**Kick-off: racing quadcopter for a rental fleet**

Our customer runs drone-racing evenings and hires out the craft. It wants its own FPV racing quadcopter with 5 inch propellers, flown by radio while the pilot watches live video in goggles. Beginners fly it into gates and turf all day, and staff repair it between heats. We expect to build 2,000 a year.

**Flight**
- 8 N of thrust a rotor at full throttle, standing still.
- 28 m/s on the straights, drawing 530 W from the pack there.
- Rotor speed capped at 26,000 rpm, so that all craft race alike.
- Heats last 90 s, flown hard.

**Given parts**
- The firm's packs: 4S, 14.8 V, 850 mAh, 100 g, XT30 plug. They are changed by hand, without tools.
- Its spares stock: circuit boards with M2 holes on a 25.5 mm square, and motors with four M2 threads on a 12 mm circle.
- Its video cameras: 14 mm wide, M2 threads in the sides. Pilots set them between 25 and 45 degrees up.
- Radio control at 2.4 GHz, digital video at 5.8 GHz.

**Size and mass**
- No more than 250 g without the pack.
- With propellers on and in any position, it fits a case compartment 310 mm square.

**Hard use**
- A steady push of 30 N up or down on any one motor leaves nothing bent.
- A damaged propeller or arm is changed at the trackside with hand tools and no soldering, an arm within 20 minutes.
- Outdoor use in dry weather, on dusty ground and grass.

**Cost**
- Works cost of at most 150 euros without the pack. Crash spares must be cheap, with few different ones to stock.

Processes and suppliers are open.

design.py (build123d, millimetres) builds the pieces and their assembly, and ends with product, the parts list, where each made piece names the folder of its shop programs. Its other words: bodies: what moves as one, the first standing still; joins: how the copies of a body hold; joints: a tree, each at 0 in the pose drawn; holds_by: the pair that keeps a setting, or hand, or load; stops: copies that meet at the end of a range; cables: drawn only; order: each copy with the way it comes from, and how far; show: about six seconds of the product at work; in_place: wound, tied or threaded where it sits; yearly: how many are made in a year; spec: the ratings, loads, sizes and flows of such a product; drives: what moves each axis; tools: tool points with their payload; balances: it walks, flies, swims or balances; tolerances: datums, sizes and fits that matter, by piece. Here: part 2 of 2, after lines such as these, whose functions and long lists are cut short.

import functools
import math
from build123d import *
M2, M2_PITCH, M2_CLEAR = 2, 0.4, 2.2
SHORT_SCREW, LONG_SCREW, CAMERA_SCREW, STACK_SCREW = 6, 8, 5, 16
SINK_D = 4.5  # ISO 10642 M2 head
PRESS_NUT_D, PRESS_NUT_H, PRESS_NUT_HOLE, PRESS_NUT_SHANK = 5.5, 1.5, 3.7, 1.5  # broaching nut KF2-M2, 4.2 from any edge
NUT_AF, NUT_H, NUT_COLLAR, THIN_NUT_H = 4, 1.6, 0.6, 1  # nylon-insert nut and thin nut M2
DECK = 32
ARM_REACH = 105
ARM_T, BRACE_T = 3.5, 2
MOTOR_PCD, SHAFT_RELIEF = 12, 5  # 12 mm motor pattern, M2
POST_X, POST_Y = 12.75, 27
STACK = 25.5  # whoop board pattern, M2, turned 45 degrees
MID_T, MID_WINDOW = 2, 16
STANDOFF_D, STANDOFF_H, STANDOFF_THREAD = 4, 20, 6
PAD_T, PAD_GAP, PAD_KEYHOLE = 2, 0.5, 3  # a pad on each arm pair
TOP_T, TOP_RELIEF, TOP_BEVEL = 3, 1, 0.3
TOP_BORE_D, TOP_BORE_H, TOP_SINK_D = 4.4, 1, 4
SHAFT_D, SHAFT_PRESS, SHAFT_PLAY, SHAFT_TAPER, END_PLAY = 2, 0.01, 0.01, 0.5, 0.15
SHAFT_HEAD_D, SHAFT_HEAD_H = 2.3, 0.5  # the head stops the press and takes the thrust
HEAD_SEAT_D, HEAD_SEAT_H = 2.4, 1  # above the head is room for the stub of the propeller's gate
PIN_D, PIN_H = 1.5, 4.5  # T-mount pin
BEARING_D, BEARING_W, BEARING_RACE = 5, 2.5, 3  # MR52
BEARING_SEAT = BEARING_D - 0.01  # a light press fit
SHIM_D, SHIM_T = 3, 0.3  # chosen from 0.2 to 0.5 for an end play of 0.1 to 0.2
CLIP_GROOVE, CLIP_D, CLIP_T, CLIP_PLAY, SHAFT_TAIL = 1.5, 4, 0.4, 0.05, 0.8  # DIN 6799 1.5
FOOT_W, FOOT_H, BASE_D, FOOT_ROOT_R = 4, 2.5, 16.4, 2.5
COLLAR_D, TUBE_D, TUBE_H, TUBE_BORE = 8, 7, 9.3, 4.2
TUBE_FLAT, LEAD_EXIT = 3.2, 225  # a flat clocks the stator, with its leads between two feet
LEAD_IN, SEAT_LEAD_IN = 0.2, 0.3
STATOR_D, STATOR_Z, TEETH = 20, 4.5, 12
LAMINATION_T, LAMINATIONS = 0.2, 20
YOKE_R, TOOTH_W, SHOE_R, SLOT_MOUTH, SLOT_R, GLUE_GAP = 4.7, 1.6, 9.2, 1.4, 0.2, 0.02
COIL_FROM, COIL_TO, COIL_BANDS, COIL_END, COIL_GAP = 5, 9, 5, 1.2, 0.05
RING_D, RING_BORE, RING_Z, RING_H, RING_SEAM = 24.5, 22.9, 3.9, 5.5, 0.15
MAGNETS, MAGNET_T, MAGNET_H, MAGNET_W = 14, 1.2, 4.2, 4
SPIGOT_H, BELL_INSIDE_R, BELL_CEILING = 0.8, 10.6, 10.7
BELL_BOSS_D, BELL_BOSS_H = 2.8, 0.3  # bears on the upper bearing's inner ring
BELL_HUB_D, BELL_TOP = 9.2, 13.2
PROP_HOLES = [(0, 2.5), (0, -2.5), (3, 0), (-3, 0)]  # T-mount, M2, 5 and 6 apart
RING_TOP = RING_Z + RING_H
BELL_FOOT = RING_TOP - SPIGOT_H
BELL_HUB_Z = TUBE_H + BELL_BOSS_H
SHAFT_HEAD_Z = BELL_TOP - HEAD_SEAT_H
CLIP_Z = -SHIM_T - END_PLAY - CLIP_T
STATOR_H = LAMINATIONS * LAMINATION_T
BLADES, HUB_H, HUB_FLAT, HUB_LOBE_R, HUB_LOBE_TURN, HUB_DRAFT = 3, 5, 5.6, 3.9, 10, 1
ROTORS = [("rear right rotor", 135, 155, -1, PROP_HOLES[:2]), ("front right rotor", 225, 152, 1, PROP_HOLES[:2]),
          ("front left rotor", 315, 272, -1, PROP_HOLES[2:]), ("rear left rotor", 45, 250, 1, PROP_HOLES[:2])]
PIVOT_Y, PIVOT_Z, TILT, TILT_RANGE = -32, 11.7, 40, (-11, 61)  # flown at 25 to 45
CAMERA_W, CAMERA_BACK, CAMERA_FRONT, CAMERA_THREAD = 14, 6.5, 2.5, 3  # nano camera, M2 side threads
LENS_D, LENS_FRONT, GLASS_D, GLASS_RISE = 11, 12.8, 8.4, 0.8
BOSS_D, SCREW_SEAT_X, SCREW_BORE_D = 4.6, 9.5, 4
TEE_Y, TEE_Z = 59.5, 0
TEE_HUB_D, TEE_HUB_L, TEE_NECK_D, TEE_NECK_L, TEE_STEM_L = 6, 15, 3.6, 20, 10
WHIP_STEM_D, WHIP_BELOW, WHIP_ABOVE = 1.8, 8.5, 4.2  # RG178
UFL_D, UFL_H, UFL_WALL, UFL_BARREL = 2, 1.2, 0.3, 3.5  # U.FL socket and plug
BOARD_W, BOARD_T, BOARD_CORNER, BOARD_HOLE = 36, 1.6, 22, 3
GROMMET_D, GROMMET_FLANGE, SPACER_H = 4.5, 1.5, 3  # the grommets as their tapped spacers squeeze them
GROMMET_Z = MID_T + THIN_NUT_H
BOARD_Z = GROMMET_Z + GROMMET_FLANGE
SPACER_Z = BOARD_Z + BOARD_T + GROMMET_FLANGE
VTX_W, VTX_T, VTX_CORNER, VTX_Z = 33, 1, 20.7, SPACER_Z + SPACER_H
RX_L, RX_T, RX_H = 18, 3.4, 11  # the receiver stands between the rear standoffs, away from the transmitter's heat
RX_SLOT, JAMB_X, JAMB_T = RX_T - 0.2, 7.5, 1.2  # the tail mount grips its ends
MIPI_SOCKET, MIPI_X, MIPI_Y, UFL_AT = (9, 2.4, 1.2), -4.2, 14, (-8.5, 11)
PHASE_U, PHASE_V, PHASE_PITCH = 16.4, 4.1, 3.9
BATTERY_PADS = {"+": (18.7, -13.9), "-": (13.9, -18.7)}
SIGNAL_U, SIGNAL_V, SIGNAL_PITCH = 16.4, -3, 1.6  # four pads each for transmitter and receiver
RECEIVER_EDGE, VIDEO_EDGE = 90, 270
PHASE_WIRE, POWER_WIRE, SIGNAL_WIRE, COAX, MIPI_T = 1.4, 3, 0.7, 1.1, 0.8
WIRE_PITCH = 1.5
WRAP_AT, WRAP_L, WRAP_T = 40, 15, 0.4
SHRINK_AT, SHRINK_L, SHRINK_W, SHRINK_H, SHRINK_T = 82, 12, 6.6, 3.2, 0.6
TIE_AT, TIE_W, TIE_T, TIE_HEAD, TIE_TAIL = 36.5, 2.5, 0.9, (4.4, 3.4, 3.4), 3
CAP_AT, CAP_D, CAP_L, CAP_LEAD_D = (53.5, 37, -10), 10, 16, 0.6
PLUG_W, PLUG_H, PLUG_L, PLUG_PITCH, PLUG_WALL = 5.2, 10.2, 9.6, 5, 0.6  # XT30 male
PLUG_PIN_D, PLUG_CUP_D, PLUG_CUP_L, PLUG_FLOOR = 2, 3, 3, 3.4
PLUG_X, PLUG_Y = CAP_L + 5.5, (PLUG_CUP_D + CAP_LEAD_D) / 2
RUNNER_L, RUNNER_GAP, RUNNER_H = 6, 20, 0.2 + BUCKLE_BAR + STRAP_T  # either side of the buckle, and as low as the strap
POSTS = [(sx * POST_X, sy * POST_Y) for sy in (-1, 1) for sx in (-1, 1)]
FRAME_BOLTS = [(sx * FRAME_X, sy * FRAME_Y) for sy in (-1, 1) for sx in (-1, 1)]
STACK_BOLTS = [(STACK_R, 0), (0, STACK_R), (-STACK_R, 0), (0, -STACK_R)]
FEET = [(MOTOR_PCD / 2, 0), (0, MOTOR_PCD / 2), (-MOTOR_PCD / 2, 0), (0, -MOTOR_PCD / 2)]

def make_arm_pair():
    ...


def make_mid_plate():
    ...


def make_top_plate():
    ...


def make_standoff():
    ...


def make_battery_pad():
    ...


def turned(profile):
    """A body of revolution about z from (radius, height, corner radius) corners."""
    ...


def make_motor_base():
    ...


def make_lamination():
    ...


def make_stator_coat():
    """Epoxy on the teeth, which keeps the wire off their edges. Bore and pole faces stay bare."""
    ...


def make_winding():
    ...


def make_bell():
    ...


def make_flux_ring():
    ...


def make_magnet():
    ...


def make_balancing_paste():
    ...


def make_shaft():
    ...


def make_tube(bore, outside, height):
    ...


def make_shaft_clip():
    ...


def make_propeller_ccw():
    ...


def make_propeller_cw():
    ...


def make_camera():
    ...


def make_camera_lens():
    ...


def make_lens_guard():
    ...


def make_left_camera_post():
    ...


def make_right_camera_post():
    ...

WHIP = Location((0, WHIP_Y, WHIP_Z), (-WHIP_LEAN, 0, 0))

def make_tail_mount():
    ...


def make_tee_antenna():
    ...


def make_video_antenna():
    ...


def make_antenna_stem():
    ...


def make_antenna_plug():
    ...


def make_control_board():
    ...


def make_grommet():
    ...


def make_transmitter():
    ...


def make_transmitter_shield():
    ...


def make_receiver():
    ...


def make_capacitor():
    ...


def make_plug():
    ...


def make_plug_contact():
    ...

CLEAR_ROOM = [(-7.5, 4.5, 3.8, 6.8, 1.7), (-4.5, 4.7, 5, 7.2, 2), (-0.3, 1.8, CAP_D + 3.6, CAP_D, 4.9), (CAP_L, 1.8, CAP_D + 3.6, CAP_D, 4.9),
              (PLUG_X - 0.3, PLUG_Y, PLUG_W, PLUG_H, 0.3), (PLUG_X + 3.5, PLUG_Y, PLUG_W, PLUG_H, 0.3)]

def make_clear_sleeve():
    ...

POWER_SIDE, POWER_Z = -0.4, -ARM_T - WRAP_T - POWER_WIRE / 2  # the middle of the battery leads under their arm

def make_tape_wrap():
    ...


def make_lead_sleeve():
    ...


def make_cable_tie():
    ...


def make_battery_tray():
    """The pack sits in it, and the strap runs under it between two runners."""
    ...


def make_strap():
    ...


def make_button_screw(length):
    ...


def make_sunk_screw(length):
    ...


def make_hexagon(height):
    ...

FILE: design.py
def make_stack_nut():
    flat = NUT_AF / 2
    with BuildPart() as part:
        with BuildSketch():
            RegularPolygon(flat, 6, major_radius=False)
        extrude(amount=NUT_H + NUT_COLLAR)
        add(turned([(M2 / 2, 0), (flat, 0), (flat + 0.4, 0.3), (flat + 0.4, NUT_H - 0.3), (flat, NUT_H), (flat - 0.1, NUT_H),
                    (flat - 0.1, NUT_H + NUT_COLLAR, 0.3), (M2 / 2, NUT_H + NUT_COLLAR)]), mode=Mode.INTERSECT)
    return part.part


def make_press_nut():
    with BuildPart() as part:
        add(turned([(M2 / 2, -PRESS_NUT_SHANK), (PRESS_NUT_HOLE / 2, -PRESS_NUT_SHANK), (PRESS_NUT_HOLE / 2, 0), (PRESS_NUT_D / 2, 0),
                    (PRESS_NUT_D / 2, PRESS_NUT_H, 0.3), (M2 / 2, PRESS_NUT_H)]))
    return part.part


# ---------------------------------------------------------------- places

FRAME = Pos(0, 0, DECK)
FLIP = Rot(180, 0, 0)
ARMS = [FRAME * Rot(0, 0, arm) for _, arm, *_ in ROTORS]
MOTORS = [arm * Pos(ARM_REACH, 0) * Rot(0, 0, 180 - LEAD_EXIT) for arm in ARMS]
BELLS = [Pos(motor.position) * Rot(0, 0, rotor[2]) for motor, rotor in zip(MOTORS, ROTORS)]
POLES = [Rot(0, 0, 360 * k / MAGNETS) * Pos(0, 0, BELL_FOOT - MAGNET_H) for k in range(MAGNETS)]
BOARDS = FRAME * Rot(0, 0, 45)
CAMERA = FRAME * Location((0, PIVOT_Y, PIVOT_Z), (90 - TILT, 0, 0))
RECEIVER = FRAME * Pos(0, POST_Y)
UFL = FRAME * Pos(*UFL_AT, VTX_Z + VTX_T)
CAPACITOR = FRAME * Pos(CAP_AT)
PLUG = CAPACITOR * Pos(PLUG_X, PLUG_Y, 0)
BEARING_SEATS = [motor * Pos(0, 0, z) for motor in MOTORS for z in (0, TUBE_H - BEARING_W)]

if __name__ == "__main__":
    arm_pair, standoff, base, lamination, winding = make_arm_pair(), make_standoff(), make_motor_base(), make_lamination(), make_winding()
    bell, flux_ring, magnet, shaft, shaft_clip = make_bell(), make_flux_ring(), make_magnet(), make_shaft(), make_shaft_clip()
    outer_ring, inner_ring = make_tube(BEARING_RACE + 0.1, BEARING_D, BEARING_W), make_tube(SHAFT_D, BEARING_RACE, BEARING_W)
    shim, paste, battery_pad = make_tube(SHAFT_D + 0.05, SHIM_D, SHIM_T), make_balancing_paste(), make_battery_pad()
    propeller_cw, propeller_ccw = make_propeller_cw(), make_propeller_ccw()
    short_screw, long_screw, camera_screw = (make_button_screw(length) for length in (SHORT_SCREW, LONG_SCREW, CAMERA_SCREW))
    frame_screw, stack_screw, press_nut, grommet = make_sunk_screw(LONG_SCREW), make_sunk_screw(STACK_SCREW), make_press_nut(), make_grommet()
    post_nut, spacer, stack_nut = make_hexagon(THIN_NUT_H), make_hexagon(SPACER_H), make_stack_nut()
    stator_coat, tape_wrap, lead_sleeve, plug_contact = make_stator_coat(), make_tape_wrap(), make_lead_sleeve(), make_plug_contact()
    assembly = Compound(children=[
        *[FRAME * Rot(0, 0, turn) * arm_pair for turn in (0, 180)],  # Arm pair
        FRAME * make_mid_plate(),  # Mid plate-1
        *[FRAME * Pos(x, y, MID_T) * press_nut for x, y in FRAME_BOLTS],  # Press nut
        *[FRAME * Pos(x, y, -ARM_T) * FLIP * frame_screw for x, y in FRAME_BOLTS + POSTS],  # Frame screw
        *[FRAME * Pos(x, y) * standoff for x, y in POSTS],  # Standoff
        FRAME * Pos(0, 0, STANDOFF_H) * make_top_plate(),  # Top plate-1
        *[FRAME * Pos(x, y, STANDOFF_H + TOP_T - TOP_BORE_H) * short_screw for x, y in POSTS],  # Top screw
        *[FRAME * Rot(0, 0, turn) * Pos(0, 0, -ARM_T) * battery_pad for turn in (0, 180)],  # Battery pad
        FRAME * make_strap(),  # Battery strap-1
        FRAME * Pos(0, 0, RUNNER_H - DECK) * make_battery_tray(),  # Battery tray-1
        *[motor * base for motor in MOTORS],  # Motor base
        *[motor * Pos(x, y, -ARM_T) * FLIP * short_screw for motor in MOTORS for x, y in FEET],  # Motor screw
        *[motor * Pos(0, 0, STATOR_Z + k * LAMINATION_T) * lamination for motor in MOTORS for k in range(LAMINATIONS)],  # Stator lamination
        *[motor * Pos(0, 0, STATOR_Z) * stator_coat for motor in MOTORS],  # Stator coat
        *[motor * Pos(0, 0, STATOR_Z) * winding for motor in MOTORS],  # Stator winding
        *[seat * outer_ring for seat in BEARING_SEATS],  # Bearing outer ring
        *[seat * inner_ring for seat in BEARING_SEATS],  # Bearing inner ring
        *[place * shaft for place in BELLS],  # Motor shaft
        *[place * Pos(0, 0, -SHIM_T) * shim for place in BELLS],  # Shim
        *[place * Pos(0, 0, CLIP_Z) * shaft_clip for place in BELLS],  # Shaft clip
        *[place * bell for place in BELLS],  # Rotor bell
        *[place * Pos(0, 0, RING_Z) * flux_ring for place in BELLS],  # Rotor flux ring
        *[place * pole * magnet for place in BELLS for pole in POLES[0::2]],  # Rotor magnet north
        *[place * pole * magnet for place in BELLS for pole in POLES[1::2]],  # Rotor magnet south
        *[place * paste for place in BELLS],  # Balancing paste
        *[place * Pos(0, 0, BELL_TOP) * propeller_cw for place in BELLS[0::2]],  # Propeller CW
        *[place * Pos(0, 0, BELL_TOP) * propeller_ccw for place in BELLS[1::2]],  # Propeller CCW
        *[place * Pos(x, y, BELL_TOP + HUB_H) * long_screw for place, rotor in zip(BELLS, ROTORS) for x, y in rotor[4]],  # Propeller screw
        *[FRAME * Pos(x, y) * FLIP * stack_screw for x, y in STACK_BOLTS],  # Stack screw
        *[FRAME * Pos(x, y, MID_T) * post_nut for x, y in STACK_BOLTS],  # Post nut
        *[FRAME * Pos(x, y, GROMMET_Z) * grommet for x, y in STACK_BOLTS],  # Grommet
        BOARDS * Pos(0, 0, BOARD_Z) * make_control_board(),  # Control board-1
        *[FRAME * Pos(x, y, SPACER_Z) * spacer for x, y in STACK_BOLTS],  # Spacer
        BOARDS * Pos(0, 0, VTX_Z) * make_transmitter(),  # Video transmitter-1
        BOARDS * Pos(0, 0, VTX_Z + VTX_T) * make_transmitter_shield(),  # Transmitter shield-1
        *[FRAME * Pos(x, y, VTX_Z + VTX_T) * stack_nut for x, y in STACK_BOLTS],  # Stack nut
        RECEIVER * make_receiver(),  # Receiver-1
        FRAME * Pos(*POSTS[1]) * make_left_camera_post(),  # Left camera post-1
        FRAME * Pos(*POSTS[0]) * make_right_camera_post(),  # Right camera post-1
        CAMERA * make_camera(),  # Camera-1
        CAMERA * Pos(0, 0, LENS_FRONT - GLASS_RISE) * make_camera_lens(),  # Camera lens-1
        CAMERA * Pos(0, 0, CAMERA_FRONT) * make_lens_guard(),  # Lens guard-1
        *[CAMERA * Pos(side * SCREW_SEAT_X, 0) * Rot(0, side * 90, 0) * camera_screw for side in (1, -1)],  # Camera screw
        FRAME * make_tail_mount(),  # Tail mount-1
        FRAME * Pos(0, TEE_Y, TEE_Z) * make_tee_antenna(),  # T antenna-1
        FRAME * WHIP * Pos(0, 0, WHIP_ABOVE) * make_video_antenna(),  # Video antenna-1
        FRAME * WHIP * Pos(0, 0, -WHIP_BELOW) * make_antenna_stem(),  # Antenna stem-1
        UFL * make_antenna_plug(),  # Antenna plug-1
        *[arm * Pos(WRAP_AT, 0) * tape_wrap for arm in ARMS],  # Tape wrap
        *[arm * Pos(SHRINK_AT, 0) * lead_sleeve for arm in ARMS],  # Lead sleeve
        ARMS[3] * Pos(TIE_AT, 0) * make_cable_tie(),  # Cable tie-1
        CAPACITOR * make_capacitor(),  # Capacitor-1
        CAPACITOR * make_clear_sleeve(),  # Clear sleeve-1
        PLUG * make_plug(),  # Battery plug-1
        *[PLUG * Pos(0, 0, side * PLUG_PITCH / 2) * plug_contact for side in (1, -1)],  # Plug contact
    ])


def copies(piece, first, last=None):
    return [f"{piece}-{k}" for k in range(first, (last or first) + 1)]


def of_motor(piece, k, count=1):
    """The copies of a piece that belong to motor k, counted from 0."""
    return copies(piece, k * count + 1, (k + 1) * count)


def magnets_of(k):
    return [name for pole in ("north", "south") for name in of_motor(f"Rotor magnet {pole}", k, MAGNETS // 2)]


def sheets_of(k):
    return of_motor("Stator lamination", k, LAMINATIONS)


def propeller_of(k):
    return f"Propeller {'CCW' if ROTORS[k][3] > 0 else 'CW'}-{k // 2 + 1}"


def point(place, x=0, y=0, z=0):
    return [round(v, 3) for v in (place * Pos(x, y, z)).position]


def way(place, x, y, z):
    return [round(v, 4) for v in ((place * Pos(x, y, z)).position - place.position).normalized()]


def station(place, at, heading, body="frame"):
    return [body, point(place, *at), way(place, *heading)]


def thread(male, start, end):
    return {"male": male, "d": M2, "pitch": M2_PITCH, "from": start, "to": end}


def button_screw(length):
    return {"bought": f"button head socket screw M2x{length}, 10.9, nylon locking patch", "material": "steel", "finish": "blackened steel",
            "threads": [thread(True, [0, 0, 0], [0, 0, -length])]}


def sunk_screw(length):
    return {"bought": f"countersunk socket screw M2x{length}, ISO 10642, 10.9, nylon locking patch", "material": "steel", "finish": "blackened steel",
            "threads": [thread(True, [0, 0, (M2 - SINK_D) / 2], [0, 0, -length])]}


def magnet_piece(pole):
    return {"bought": f"neodymium arc magnet N52H, 4.2 x 4 x 1.2, {pole} pole on the hollow face", "material": "neodymium", "finish": "nickel", "grams": 0.15}


def phase_lead(arm, k):
    """One of a motor's three leads: from the winding along the arm to its pad on the control board."""
    t, pad, low = k * WIRE_PITCH, PHASE_V + k * PHASE_PITCH, PHASE_WIRE / 2 + 0.1
    return {"d": PHASE_WIRE, "finish": "black rubber", "through": [
        station(arm, (ARM_REACH - 6.6, 0.8 * t, STATOR_Z - COIL_END - 0.5), (-1, 0, -0.35)),
        station(arm, (SHRINK_AT + SHRINK_L, t, SHRINK_H / 2), (-1, 0, 0)), station(arm, (SHRINK_AT, t, SHRINK_H / 2), (-1, 0, 0)),
        station(arm, (68, t, 2.2), (-1, 0, 0)),
        station(arm, (WRAP_AT + WRAP_L, t, low), (-1, 0, 0)), station(arm, (WRAP_AT, t, low), (-1, 0, 0)),
        station(arm, (TIE_AT - 0.5, t, low + 0.4), (-1, 0, 0.2)),
        station(arm, (23, (t + 3 * pad) / 4, BOARD_Z + BOARD_T + 2), (-1, (pad - t) / 16, 0.15)),
        station(arm, (PHASE_U, pad, BOARD_Z + BOARD_T + 0.4), (-1, 0, -0.5))]}


def power_lead(pole, colour):
    """From the board's tab down under the rear left arm, through the tie, past the capacitor to the plug."""
    side = 1 if pole == "+" else -1
    z, under = side * (POWER_WIRE / 2 + 0.05), (POWER_SIDE + side * (POWER_WIRE / 2 + 0.05), POWER_Z)
    if side > 0:
        first = [station(BOARDS, (*BATTERY_PADS[pole], BOARD_Z), (0.75, 0.3, -0.6)), station(FRAME, (24.2, 15, POWER_Z + 0.2), (-0.05, 1, -0.3))]
    else:  # the black lead swings round outside the red one
        first = [station(BOARDS, (*BATTERY_PADS[pole], BOARD_Z), (0.65, -0.2, -0.7)), station(FRAME, (28.6, 5, -3), (0.1, 1, -0.35)),
                 station(FRAME, (27.6, 15, POWER_Z), (-0.1, 1, -0.05))]
    return {"d": POWER_WIRE, "finish": colour, "through": first + [
        station(ARMS[3], (TIE_AT + TIE_W / 2, *under), (1, 0.25, -0.1)),
        station(CAPACITOR, (CLEAR_ROOM[0][0], CLEAR_ROOM[0][1], z), (1, 0.3, 0)),
        station(CAPACITOR, (1, (CAP_D + POWER_WIRE) / 2, z), (1, 0, 0)), station(CAPACITOR, (CAP_L - 2, (CAP_D + POWER_WIRE) / 2, z), (1, -0.05, 0)),
        station(PLUG, (1 - PLUG_CUP_L, 2.2, 0.7 * side * PLUG_PITCH / 2), (1, -0.85, 0.2 * side))]}


def signal_wire(edge, k, colour):
    """One of four wires from the control board's edge: up in a loop to the transmitter's pads, or back to the receiver."""
    side, v, low = BOARDS * Rot(0, 0, edge), SIGNAL_V - k * SIGNAL_PITCH, BOARD_Z + BOARD_T + SIGNAL_WIRE / 2
    if edge == VIDEO_EDGE:
        high = VTX_Z + VTX_T + SIGNAL_WIRE / 2
        rest = [station(side, (SIGNAL_U + (high - low) / 2, v, (low + high) / 2), (0, 0, 1)),
                station(side, (SIGNAL_U, v, high), (-1, 0, 0)), station(side, (VTX_W / 2 - 1.5, v, high), (-1, 0, 0))]
    else:
        rest = [station(RECEIVER, (0.8 - JAMB_X + k * (SIGNAL_WIRE + 0.3), -RX_T / 2, RX_H - 3), (0, 1, 0))]
    return {"d": SIGNAL_WIRE, "finish": f"{colour} rubber", "through": [station(side, (SIGNAL_U, v, low), (1, 0, 0)), *rest]}


def camera_cable():
    """Flat MIPI cable: from the camera's back, past the stack's nut and clear over the hot shield, into the transmitter's socket."""
    over, socket = STANDOFF_H - 2, VTX_Z + VTX_T + MIPI_SOCKET[2]
    return {"d": MIPI_T, "finish": "black rubber", "through": [
        station(CAMERA, (MIPI_X, CAMERA_W / 2 - 1, -CAMERA_BACK), (0, 0, -1), "camera"), station(FRAME, (MIPI_X, -18.5, socket + 0.2), (0, 1, 1.3)),
        station(FRAME, (MIPI_X, -10, over), (0.1, 1, 0)),
        station(FRAME, (0, MIPI_Y - 4.5, over), (0, 1, 0)), station(FRAME, (0, MIPI_Y, socket), (0, 0, -1))]}


def antenna_leads():
    video = [station(FRAME * WHIP, (0, 0, -WHIP_BELOW), (0, 0, -1)), station(FRAME, (-4.2, 22.5, RX_H + 1.8), (-0.8, -1, 0)),
             station(UFL, (0, UFL_BARREL, UFL_H), (0, -1, 0))]
    radio = [station(FRAME, (0, TEE_Y - TEE_STEM_L, TEE_Z), (0, -1, 0)), station(FRAME, (2, 39, RX_H / 3), (0.3, -1, 0.5)),
             station(RECEIVER, (4, RX_T / 2, RX_H / 2), (0, -1, 0))]
    return [{"d": WHIP_STEM_D, "finish": "#cdb79e plastic", "through": video}, {"d": COAX, "finish": "black rubber", "through": radio}]


ALL = range(len(ROTORS))
CARBON = {"material": "aluminium 7075-T6", "finish": "#2d2e31 anodised aluminium"}
ELASTIC = {"material": "TPU", "finish": "#18181a plastic"}
PROPELLER = {"material": "PC", "finish": "#f5544c plastic"}
BEARING = {"bought": "ball bearing MR52ZZ 2x5x2.5", "material": "steel", "finish": "steel"}
NANO_CAMERA = "HDZero nano FPV camera 720p, 14 mm, MIPI"
VTX = "HDZero whoop video transmitter 5.8 GHz 200 mW, 3 to 12.6 V, 6 W"
WHIP_ANTENNA = "video antenna 5.8 GHz, RG178 stem and lead, U.FL"
XT30 = "battery plug XT30U male, 30 A"

# Rails and what they feed
#   battery: 4S lithium polymer pack of the pilot, 14.8 V (16.8 V full), through the XT30 plug, its capacitor and the 16 AWG leads
#   VBAT:    after four shunts in parallel (0.25 milliohm, 125 A), to four three-phase bridges of 10 A lasting and 25 A peak;
#            each reaches its motor by three 24 AWG leads
#   9 V 2 A: step-down converter, for the gate drivers and, by four wires, the video transmitter (6 W), which feeds the camera by its MIPI cable
#   5 V 1 A: step-down converter; it and the USB socket each feed the receiver (four wires) and the 3.3 V regulator through a diode
#   3.3 V:   flight processor, gyroscope and the four motor processors
# Duty                    rpm     thrust  torque     motor  pack
#   hover                 8,000   0.8 N   0.007 N m  2 A    2.5 A
#   climb                 19,000  4.5 N   0.04 N m   10 A   26 A, for 9 s after a hover
#   dash at 32 m/s        26,000  1.8 N   0.04 N m   10 A   36 A, for the length of a straight
#   full throttle, still  25,500  8 N     0.072 N m  18 A   64 A, for 3 s, which warms a stator by 30 K
# The peak torque only speeds a rotor up, for hundredths of a second. The flight processor holds the rotors to 26,000 rpm, and from the shunts
# it holds the pack's current to 65 A, and its mean over 10 s to 24 A, which spares a fifth of the pack's charge in a heat.
# The rotors' angles are read from back-EMF and they brake electrically. Disarming or loss of the link stops them; the plug isolates.
# There is no fuse and no switch. The boards bear their load only in the propellers' wash.
cables = [*[phase_lead(arm, k) for arm in ARMS for k in (-1, 0, 1)], power_lead("+", "#d8231c rubber"), power_lead("-", "black rubber"),
          *[signal_wire(edge, k, colour) for edge in (VIDEO_EDGE, RECEIVER_EDGE) for k, colour in enumerate(("red", "black", "yellow", "white"))],
          camera_cable(), *antenna_leads()]

product = {
    "name": "FPV racing quadcopter, 5 inch",
    "yearly": 2000,
    "pieces": {
        "Arm pair": {"folder": "arm_pair", **CARBON},
        "Mid plate": {"folder": "mid_plate", **CARBON},
        "Top plate": {"folder": "top_plate", **CARBON},
        "Standoff": {"folder": "standoff", "material": "aluminium 6061-T6", "finish": "black anodised aluminium",
                     "threads": [thread(False, [0, 0, 0], [0, 0, STANDOFF_THREAD]), thread(False, [0, 0, STANDOFF_H], [0, 0, STANDOFF_H - STANDOFF_THREAD])]},
        "Battery pad": {"folder": "battery_pad", "material": "rubber EPDM", "finish": "black rubber"},
        "Battery tray": {"folder": "battery_tray", **ELASTIC},
        "Motor base": {"folder": "motor_base", "material": "aluminium 6061-T6", "finish": "#55524f anodised aluminium",
                       "threads": [thread(False, [x, y, 0], [x, y, FOOT_H]) for x, y in FEET]},
        "Stator lamination": {"folder": "stator_lamination", "material": "electrical steel M270-35A", "finish": "steel"},
        "Motor shaft": {"folder": "motor_shaft", "material": "stainless steel 420", "finish": "stainless steel"},
        "Rotor bell": {"folder": "rotor_bell", "material": "aluminium 7075-T6", "finish": "#77726c anodised aluminium",
                       "threads": [thread(False, [x, y, BELL_TOP], [x, y, BELL_HUB_Z]) for x, y in PROP_HOLES]},
        "Rotor flux ring": {"folder": "rotor_flux_ring", "material": "mild steel S235", "finish": "nickel"},
        "Propeller CW": {"folder": "propeller_cw", **PROPELLER},
        "Propeller CCW": {"folder": "propeller_ccw", **PROPELLER},
        "Left camera post": {"folder": "left_camera_post", **ELASTIC},
        "Right camera post": {"folder": "right_camera_post", **ELASTIC},
        "Lens guard": {"folder": "lens_guard", **ELASTIC},

        "Tail mount": {"folder": "tail_mount", **ELASTIC},
        "Control board": {"folder": "control_board", "material": "FR4", "finish": "black"},
        "Stator coat": {"bought": "insulating epoxy resin, fused on the stack", "material": "resin", "finish": "#3f7a52 plastic"},
        "Stator winding": {"bought": "enamelled copper wire 0.4, 13 turns a tooth in delta, for brushless motor 2004, 2400 KV, 14.8 V",
                           "material": "copper", "finish": "copper", "grams": 2.7},
        "Rotor magnet north": magnet_piece("north"),
        "Rotor magnet south": magnet_piece("south"),
        "Balancing paste": {"bought": "filled epoxy resin for balancing rotors", "material": "resin", "finish": "#3a6fb0 plastic"},
        "Bearing outer ring": {**BEARING, "grams": 0.15},
        "Bearing inner ring": {**BEARING, "grams": 0.05},
        "Shim": {"bought": "shim washer 2 x 3 x 0.3", "material": "brass", "finish": "brass"},
        "Shaft clip": {"bought": "DIN6799 1.5"},
        "Frame screw": sunk_screw(LONG_SCREW),
        "Propeller screw": button_screw(LONG_SCREW),
        "Top screw": button_screw(SHORT_SCREW),
        "Motor screw": button_screw(SHORT_SCREW),
        "Camera screw": button_screw(CAMERA_SCREW),
        "Stack screw": sunk_screw(STACK_SCREW),
        "Post nut": {"bought": "ISO4035 M2", "finish": "blackened steel"},
        "Stack nut": {"bought": "ISO10511 M2", "finish": "blackened steel"},
        "Press nut": {"bought": "broaching press nut KF2-M2, knurled shank", "material": "steel", "finish": "zinc steel",
                      "threads": [thread(False, [0, 0, -PRESS_NUT_SHANK], [0, 0, PRESS_NUT_H])]},
        "Grommet": {"bought": "silicone damping grommet M2 for a 3 mm hole", "material": "silicone", "finish": "black rubber"},
        "Spacer": {"bought": "hexagon spacer M2 x 3, tapped through, 4 across flats", "material": "aluminium", "finish": "black anodised aluminium",
                   "threads": [thread(False, [0, 0, 0], [0, 0, SPACER_H])]},
        "Video transmitter": {"bought": VTX, "material": "FR4", "finish": "#b3a45a plastic", "grams": 4.5},
        "Transmitter shield": {"bought": VTX, "material": "steel", "finish": "blackened steel", "grams": 1.5},
        "Receiver": {"bought": "ExpressLRS receiver 2.4 GHz, 5 V 0.5 W, in shrink sleeve", "material": "FR4", "finish": "#303032 plastic", "grams": 1.5},
        "Camera": {"bought": NANO_CAMERA, "material": "ABS", "finish": "black plastic", "grams": 4,
                   "threads": [thread(False, [side * CAMERA_W / 2, 0, 0], [side * (CAMERA_W / 2 - CAMERA_THREAD), 0, 0]) for side in (1, -1)]},
        "Camera lens": {"bought": NANO_CAMERA, "material": "glass", "finish": "#24484f plastic", "grams": 0.3},
        "T antenna": {"bought": "T antenna 2.4 GHz, U.FL", "material": "PVC", "finish": "black plastic", "grams": 1.5},
        "Video antenna": {"bought": WHIP_ANTENNA, "material": "ABS", "finish": "#d81a2c plastic", "grams": 1},
        "Antenna stem": {"bought": WHIP_ANTENNA, "material": "copper", "finish": "#cdb79e plastic", "grams": 0.15},
        "Antenna plug": {"bought": WHIP_ANTENNA, "material": "brass", "finish": "gold", "grams": 0.05},
        "Battery strap": {"bought": "hook and loop battery strap 15 x 200 with buckle", "material": "fabric", "finish": "black fabric", "inside": "#d0241c fabric", "grams": 3.5},
        "Tape wrap": {"bought": "cloth harness tape 15 mm", "material": "fabric", "finish": "#262626 fabric"},
        "Lead sleeve": {"bought": "heat shrink sleeve 5 mm", "material": "rubber", "finish": "black rubber"},
        "Cable tie": {"bought": "nylon zip tie, 2.5 wide, closed round arm and leads", "material": "PA6", "finish": "black plastic"},
        "Capacitor": {"bought": "electrolytic capacitor 470 uF 35 V, low ESR, 10 x 16", "material": "aluminium", "finish": "black plastic", "grams": 2},
        "Clear sleeve": {"bought": "heat shrink sleeve 14 mm, clear", "material": "rubber", "finish": "clear"},
        "Battery plug": {"bought": XT30, "material": "PA6", "finish": "#2a2324 plastic", "grams": 0.4},
        "Plug contact": {"bought": XT30, "material": "brass", "finish": "gold", "grams": 0.3},
    },
    "bodies": {
        "frame": ["Mid plate-1"],
        **{ROTORS[k][0]: [propeller_of(k), *magnets_of(k)] + [name for piece, count in (
            ("Motor shaft", 1), ("Rotor bell", 1), ("Rotor flux ring", 1), ("Balancing paste", 1), ("Bearing inner ring", 2), ("Shim", 1),
            ("Shaft clip", 1), ("Propeller screw", 2)) for name in of_motor(piece, k, count)] for k in ALL},
        "camera": ["Camera-1", "Camera lens-1", "Lens guard-1", *copies("Camera screw", 1, 2)],
    },
    "joins": [
        *[[nut, "Mid plate-1", "press"] for nut in copies("Press nut", 1, 4)],  # the knurl, 4.2 across, cuts into the plate
        *[[f"Battery pad-{n}", f"Arm pair-{n}", "glue"] for n in (1, 2)],
        *[[*pair, "glue"] for k in ALL for pair in zip(sheets_of(k), sheets_of(k)[1:])],  # baked together by their bonding varnish
        *[[name, f"Motor base-{k + 1}", "glue"] for k in ALL for name in sheets_of(k)],
        # the coat is fused to every sheet of the stack
        *[[f"Stator coat-{k + 1}", sheets_of(k)[-1], "glue"] for k in ALL],
        *[[f"Stator winding-{k + 1}", f"Stator coat-{k + 1}", "tie"] for k in ALL],
        *[[name, f"Motor base-{k + 1}", "press"] for k in ALL for name in of_motor("Bearing outer ring", k, 2)],
        *[[f"Motor shaft-{k + 1}", f"Rotor bell-{k + 1}", "press"] for k in ALL],
        # a close sliding fit: each inner ring is held by its balls and turns with the shaft
        *[[f"Motor shaft-{k + 1}", name, "press"] for k in ALL for name in of_motor("Bearing inner ring", k, 2)],
        *[[f"Shaft clip-{k + 1}", f"Motor shaft-{k + 1}", "snap"] for k in ALL],
        *[[name, f"Rotor flux ring-{k + 1}", "glue"] for k in ALL for name in of_motor("Rotor bell", k) + magnets_of(k)],
        *[[f"Balancing paste-{k + 1}", f"Rotor bell-{k + 1}", "glue"] for k in ALL],
        *[[f"Tape wrap-{k + 1}", f"Arm pair-{1 if k in (1, 2) else 2}", "glue"] for k in ALL],
        ["Cable tie-1", "Arm pair-2", "tie"],
        ["Battery strap-1", "Battery tray-1", "tie"],  # the strap has no join to the frame: it slides, captive, in its way under the mid plate
        ["Right camera post-1", "Standoff-1", "press"], ["Left camera post-1", "Standoff-2", "press"],
        *[["Tail mount-1", standoff, "press"] for standoff in copies("Standoff", 3, 4)],
        ["Lens guard-1", "Camera-1", "press"], ["Antenna plug-1", "Video transmitter-1", "press"],
        ["Antenna stem-1", "Tail mount-1", "snap"], ["T antenna-1", "Tail mount-1", "snap"],
        # plug and capacitor hang on the two battery leads, which the cable tie relieves
        *[["Capacitor-1", contact, "solder"] for contact in copies("Plug contact", 1, 2)],
        ["Clear sleeve-1", "Battery plug-1", "press"],  # shrunk on with heat
    ],
    "joints": [
        *[{"name": ROTORS[k][0], "type": "hinge", "on": "frame", "moves": ROTORS[k][0], "at": point(MOTORS[k], z=TUBE_H / 2), "axis": [0, 0, 1]} for k in ALL],
        {"name": "camera tilt", "type": "hinge", "on": "frame", "moves": "camera", "at": point(CAMERA), "axis": [-1, 0, 0],
         "range": [end - TILT for end in TILT_RANGE], "holds_by": ["Camera screw-1", "Left camera post-1"]},  # and the same on the right
    ],
    "stops": [{"joint": "camera tilt", "at": end - TILT, "between": [piece, "Top plate-1"]} for end, piece in zip(TILT_RANGE, ("Camera-1", "Lens guard-1"))],
    # lasting and peak torque, and the governed top speed; the duty table above the cables says which go together
    "drives": [{"joint": ROTORS[k][0], "by": [f"Stator winding-{k + 1}", f"Rotor flux ring-{k + 1}"], "rated": 0.04, "peak": 0.1, "speed": 26000 * 6} for k in ALL],
    "tools": [{"on": "Battery pad-1", "at": point(FRAME, y=-PAD_GAP, z=-ARM_T - PAD_T), "payload_kg": 0.1}],  # the pilot's 4S 850 mAh pack
    "balances": True,
    "cables": cables,
    "order": [
        *[step for k in ALL for step in (
            {"group": f"bell {k + 1}", "steps": [
                {"put": of_motor("Rotor bell", k)},
                {"put": of_motor("Motor shaft", k), "from": [0, 0, 1], "travel": 20},  # pressed until its head seats
                {"put": of_motor("Rotor flux ring", k), "from": [0, 0, -1], "travel": 15},
                {"put": magnets_of(k), "from": [0, 0, -1], "travel": 15},  # north and south in turn, each into its seat
                # on the balancer, until less than 0.016 g mm is left: grade G6.3 at 26,000 rpm
                {"put": of_motor("Balancing paste", k), "in_place": "poured"}]},
            {"group": f"stator {k + 1}", "steps": [  # stacked, baked, coated and wound on an arbor with the tube's flat
                {"put": sheets_of(k)[:1]},
                *[{"put": [name], "from": [0, 0, 1], "travel": 8} for name in sheets_of(k)[1:]],
                {"put": of_motor("Stator coat", k), "in_place": "poured"},  # dipped hot in powder
                {"put": of_motor("Stator winding", k), "in_place": "wound"}]},
            {"group": f"motor {k + 1}", "steps": [
                {"put": of_motor("Motor base", k)},
                *[{"put": [f"Bearing outer ring-{2 * k + n}", f"Bearing inner ring-{2 * k + n}"], "from": [0, 0, z], "travel": 6} for n, z in ((1, -1), (2, 1))],
                {"put": [f"@stator {k + 1}"], "from": [0, 0, 1], "travel": 10},
                {"put": [f"@bell {k + 1}"], "from": [0, 0, 1], "travel": 15},
                {"put": of_motor("Shim", k), "from": [0, 0, -1], "travel": 4},  # with the motor lying on its bell
                {"put": of_motor("Shaft clip", k), "from": way(BELLS[k], -1, 0, 0), "travel": 18}]})],
        {"put": ["Mid plate-1"]},
        {"put": copies("Press nut", 1, 4), "from": [0, 0, 1], "travel": 6},
        {"put": copies("Stack screw", 1, 4), "from": [0, 0, -1], "travel": 18},
        {"put": copies("Post nut", 1, 4), "from": [0, 0, 1], "travel": 16},
        *[{"put": [arms], "from": [0, 0, -1], "travel": 10} for arms in copies("Arm pair", 1, 2)],
        {"put": copies("Frame screw", 1, 4), "from": [0, 0, -1], "travel": 12},
        {"put": copies("Standoff", 1, 4), "from": [0, 0, 1], "travel": 20},
        {"put": copies("Frame screw", 5, 8), "from": [0, 0, -1], "travel": 12},
        *[{"put": [f"@motor {k + 1}"], "from": [0, 0, 1], "travel": 25} for k in ALL],
        {"put": copies("Motor screw", 1, 16), "from": [0, 0, -1], "travel": 10},
        {"put": copies("Lead sleeve", 1, 4), "in_place": "threaded"},  # over the motor's leads, before they are soldered
        {"group": "control board", "steps": [{"put": ["Control board-1"]}, {"put": copies("Grommet", 1, 4), "from": [0, 0, 1], "travel": 8}]},
        {"put": ["@control board"], "from": [0, 0, 1], "travel": 20},
        {"put": copies("Spacer", 1, 4), "from": [0, 0, 1], "travel": 10},  # run down to a height gauge, which sets the grommets' squeeze
        # the board lies open from above while the leads of motors, battery, receiver and transmitter are soldered to it and it is programmed
        {"put": copies("Tape wrap", 1, 4), "in_place": "wound"},
        {"group": "battery lead", "steps": [
            {"put": ["Battery plug-1", *copies("Plug contact", 1, 2)]},
            {"put": ["Capacitor-1"], "from": [0, -1, 0], "travel": 12},
            {"put": ["Clear sleeve-1"], "from": [1, 0, 0], "travel": 42}]},  # it goes on unshrunk
        {"put": ["@battery lead"], "from": [1, 0, 0], "travel": 60},
        {"put": ["Cable tie-1"], "in_place": "tied"},
        {"group": "tail unit", "steps": [
            {"put": ["Tail mount-1"]},
            {"put": ["Receiver-1"], "from": [0, 0, -1], "travel": 14},
            {"put": ["T antenna-1"], "from": [0, 0, 1], "travel": 12}]},
        {"put": ["@tail unit"], "from": [0, 0, 1], "travel": 28},
        {"put": ["Video transmitter-1", "Transmitter shield-1"], "from": [0, 0, 1], "travel": 12},
        {"put": copies("Stack nut", 1, 4), "from": [0, 0, 1], "travel": 6},  # each clamps the transmitter on its tapped spacer
        {"group": "camera unit", "steps": [
            {"put": ["Camera-1", "Camera lens-1"]},
            {"put": ["Lens guard-1"], "from": way(CAMERA, 0, 0, 1), "travel": 12},
            *[step for n, (post, side) in enumerate((("Left", 1), ("Right", -1)), 1) for step in (
                {"put": [f"{post} camera post-1"], "from": [side, 0, 0], "travel": 10},
                {"put": [f"Camera screw-{n}"], "from": [side, 0, 0], "travel": 14})]]},
        {"put": ["@camera unit"], "from": [0, 0, 1], "travel": 25},
        {"put": ["Video antenna-1", "Antenna stem-1", "Antenna plug-1"], "from": [0, 0, 1], "travel": 14},
        {"put": ["Top plate-1"], "path": [[0, -1.5, 0.5], [0, -12, 10], [0, 0, 15]]},  # its keyhole slides round the antenna's stem
        {"put": copies("Top screw", 1, 4), "from": [0, 0, 1], "travel": 10},
        {"put": copies("Battery pad", 1, 2), "from": [0, 0, -1], "travel": 8},
        {"put": ["Battery tray-1"], "from": [0, 0, -1], "travel": 25},  # held by hand until the strap goes round it
        {"put": ["Battery strap-1"], "in_place": "threaded"},
        {"put": [propeller_of(k) for k in ALL], "from": [0, 0, 1], "travel": 10},
        {"put": copies("Propeller screw", 1, 8), "from": [0, 0, 1], "travel": 12},
    ],
    "show": [
        {"move": {"camera tilt": -TILT}, "seconds": 0.7},
        {"move": {"camera tilt": 0}, "seconds": 0.7},
        {"move": {name: hand * 360 for name, _, _, hand, _ in ROTORS}, "seconds": 1.6},
        {"move": {name: hand * 2880 for name, _, _, hand, _ in ROTORS}, "seconds": 3, "steady": True},
    ],
    # The seats that centre the air gap, the shaft's press (0.002 to 0.012 tight), and the faces that set the end play
    "tolerances": {
        "Motor base": {"general": "ISO 2768-fH", "datums": [[BASE_D / 2 - 0.5, 0, 0], [0, 0, BEARING_W / 2]], "features": [
            *[{"at": [0, 0, z], "size": "JS6", "position": 0.02, "ra": 0.8} for z in (BEARING_W / 2, TUBE_H - BEARING_W / 2)],
            *[{"at": [(BEARING_SEAT + TUBE_BORE) / 4, 0, z], "place": 0.02} for z in (BEARING_W, TUBE_H - BEARING_W)],
            {"at": [TUBE_D / 2, 0, STATOR_Z + STATOR_H / 2], "size": "h7", "position": 0.02}]},
        "Stator lamination": {"general": "ISO 2768-fH", "features": [{"at": [0, 0, LAMINATION_T / 2], "size": "H10"}]},
        "Motor shaft": {"general": "ISO 2768-fH", "datums": [[(SHAFT_D + SHAFT_HEAD_D) / 4, 0, SHAFT_HEAD_Z], [(SHAFT_D - SHAFT_PLAY) / 2, 0, TUBE_H / 2]], "features": [
            {"at": [(SHAFT_D - SHAFT_PLAY) / 2, 0, TUBE_H / 2], "size": "js5", "ra": 0.4},
            {"at": [(SHAFT_D + SHAFT_PRESS) / 2, 0, BELL_CEILING], "size": "js5", "position": 0.01, "ra": 0.4},
            {"at": [PIN_D / 2, 0, BELL_TOP + PIN_H / 2], "size": "h7", "position": 0.02},
            {"at": [CLIP_GROOVE / 2, 0, CLIP_Z + CLIP_T / 2], "size": "h11"},
            *[{"at": [(SHAFT_D + CLIP_GROOVE) / 4, 0, z], "place": 0.02} for z in (CLIP_Z - CLIP_PLAY, CLIP_Z + CLIP_T)]]},
        "Rotor bell": {"general": "ISO 2768-fH", "datums": [[PROP_HOLES[2][0], PROP_HOLES[0][1], BELL_TOP], [0, 0, BELL_CEILING]], "features": [
            {"at": [0, 0, BELL_CEILING], "size": "H6", "ra": 0.8},
            {"at": [RING_BORE / 2 - GLUE_GAP, 0, RING_TOP - SPIGOT_H / 2], "size": "js7", "position": 0.02},
            *[{"at": [(SHAFT_D + d) / 4, 0, z], "place": 0.02} for d, z in ((HEAD_SEAT_D, SHAFT_HEAD_Z), (BELL_BOSS_D, TUBE_H))]]},
        "Rotor flux ring": {"general": "ISO 2768-fH", "datums": [[(RING_D + RING_BORE + SEAT_LEAD_IN) / 4, 0, RING_H], [0, 0, RING_H / 2]], "features": [
            {"at": [0, 0, RING_H / 2], "size": "H7"}, {"at": [RING_D / 2, 0, RING_H / 2], "size": "h8", "position": 0.02}]},
    },
    "spec": {"grams": 223, "volts": 14.8, "watts": 530, "rpm": 26000, "use": "outdoor",
             "mates": [["Arm pair-1", f"PCD {MOTOR_PCD}"], ["Mid plate-1", f"holes {STACK}"]],
             "loads": [{"on": f"Motor base-{k + 1}", "newtons": 8, "way": [0, 0, 1]} for k in ALL]},  # full thrust
}
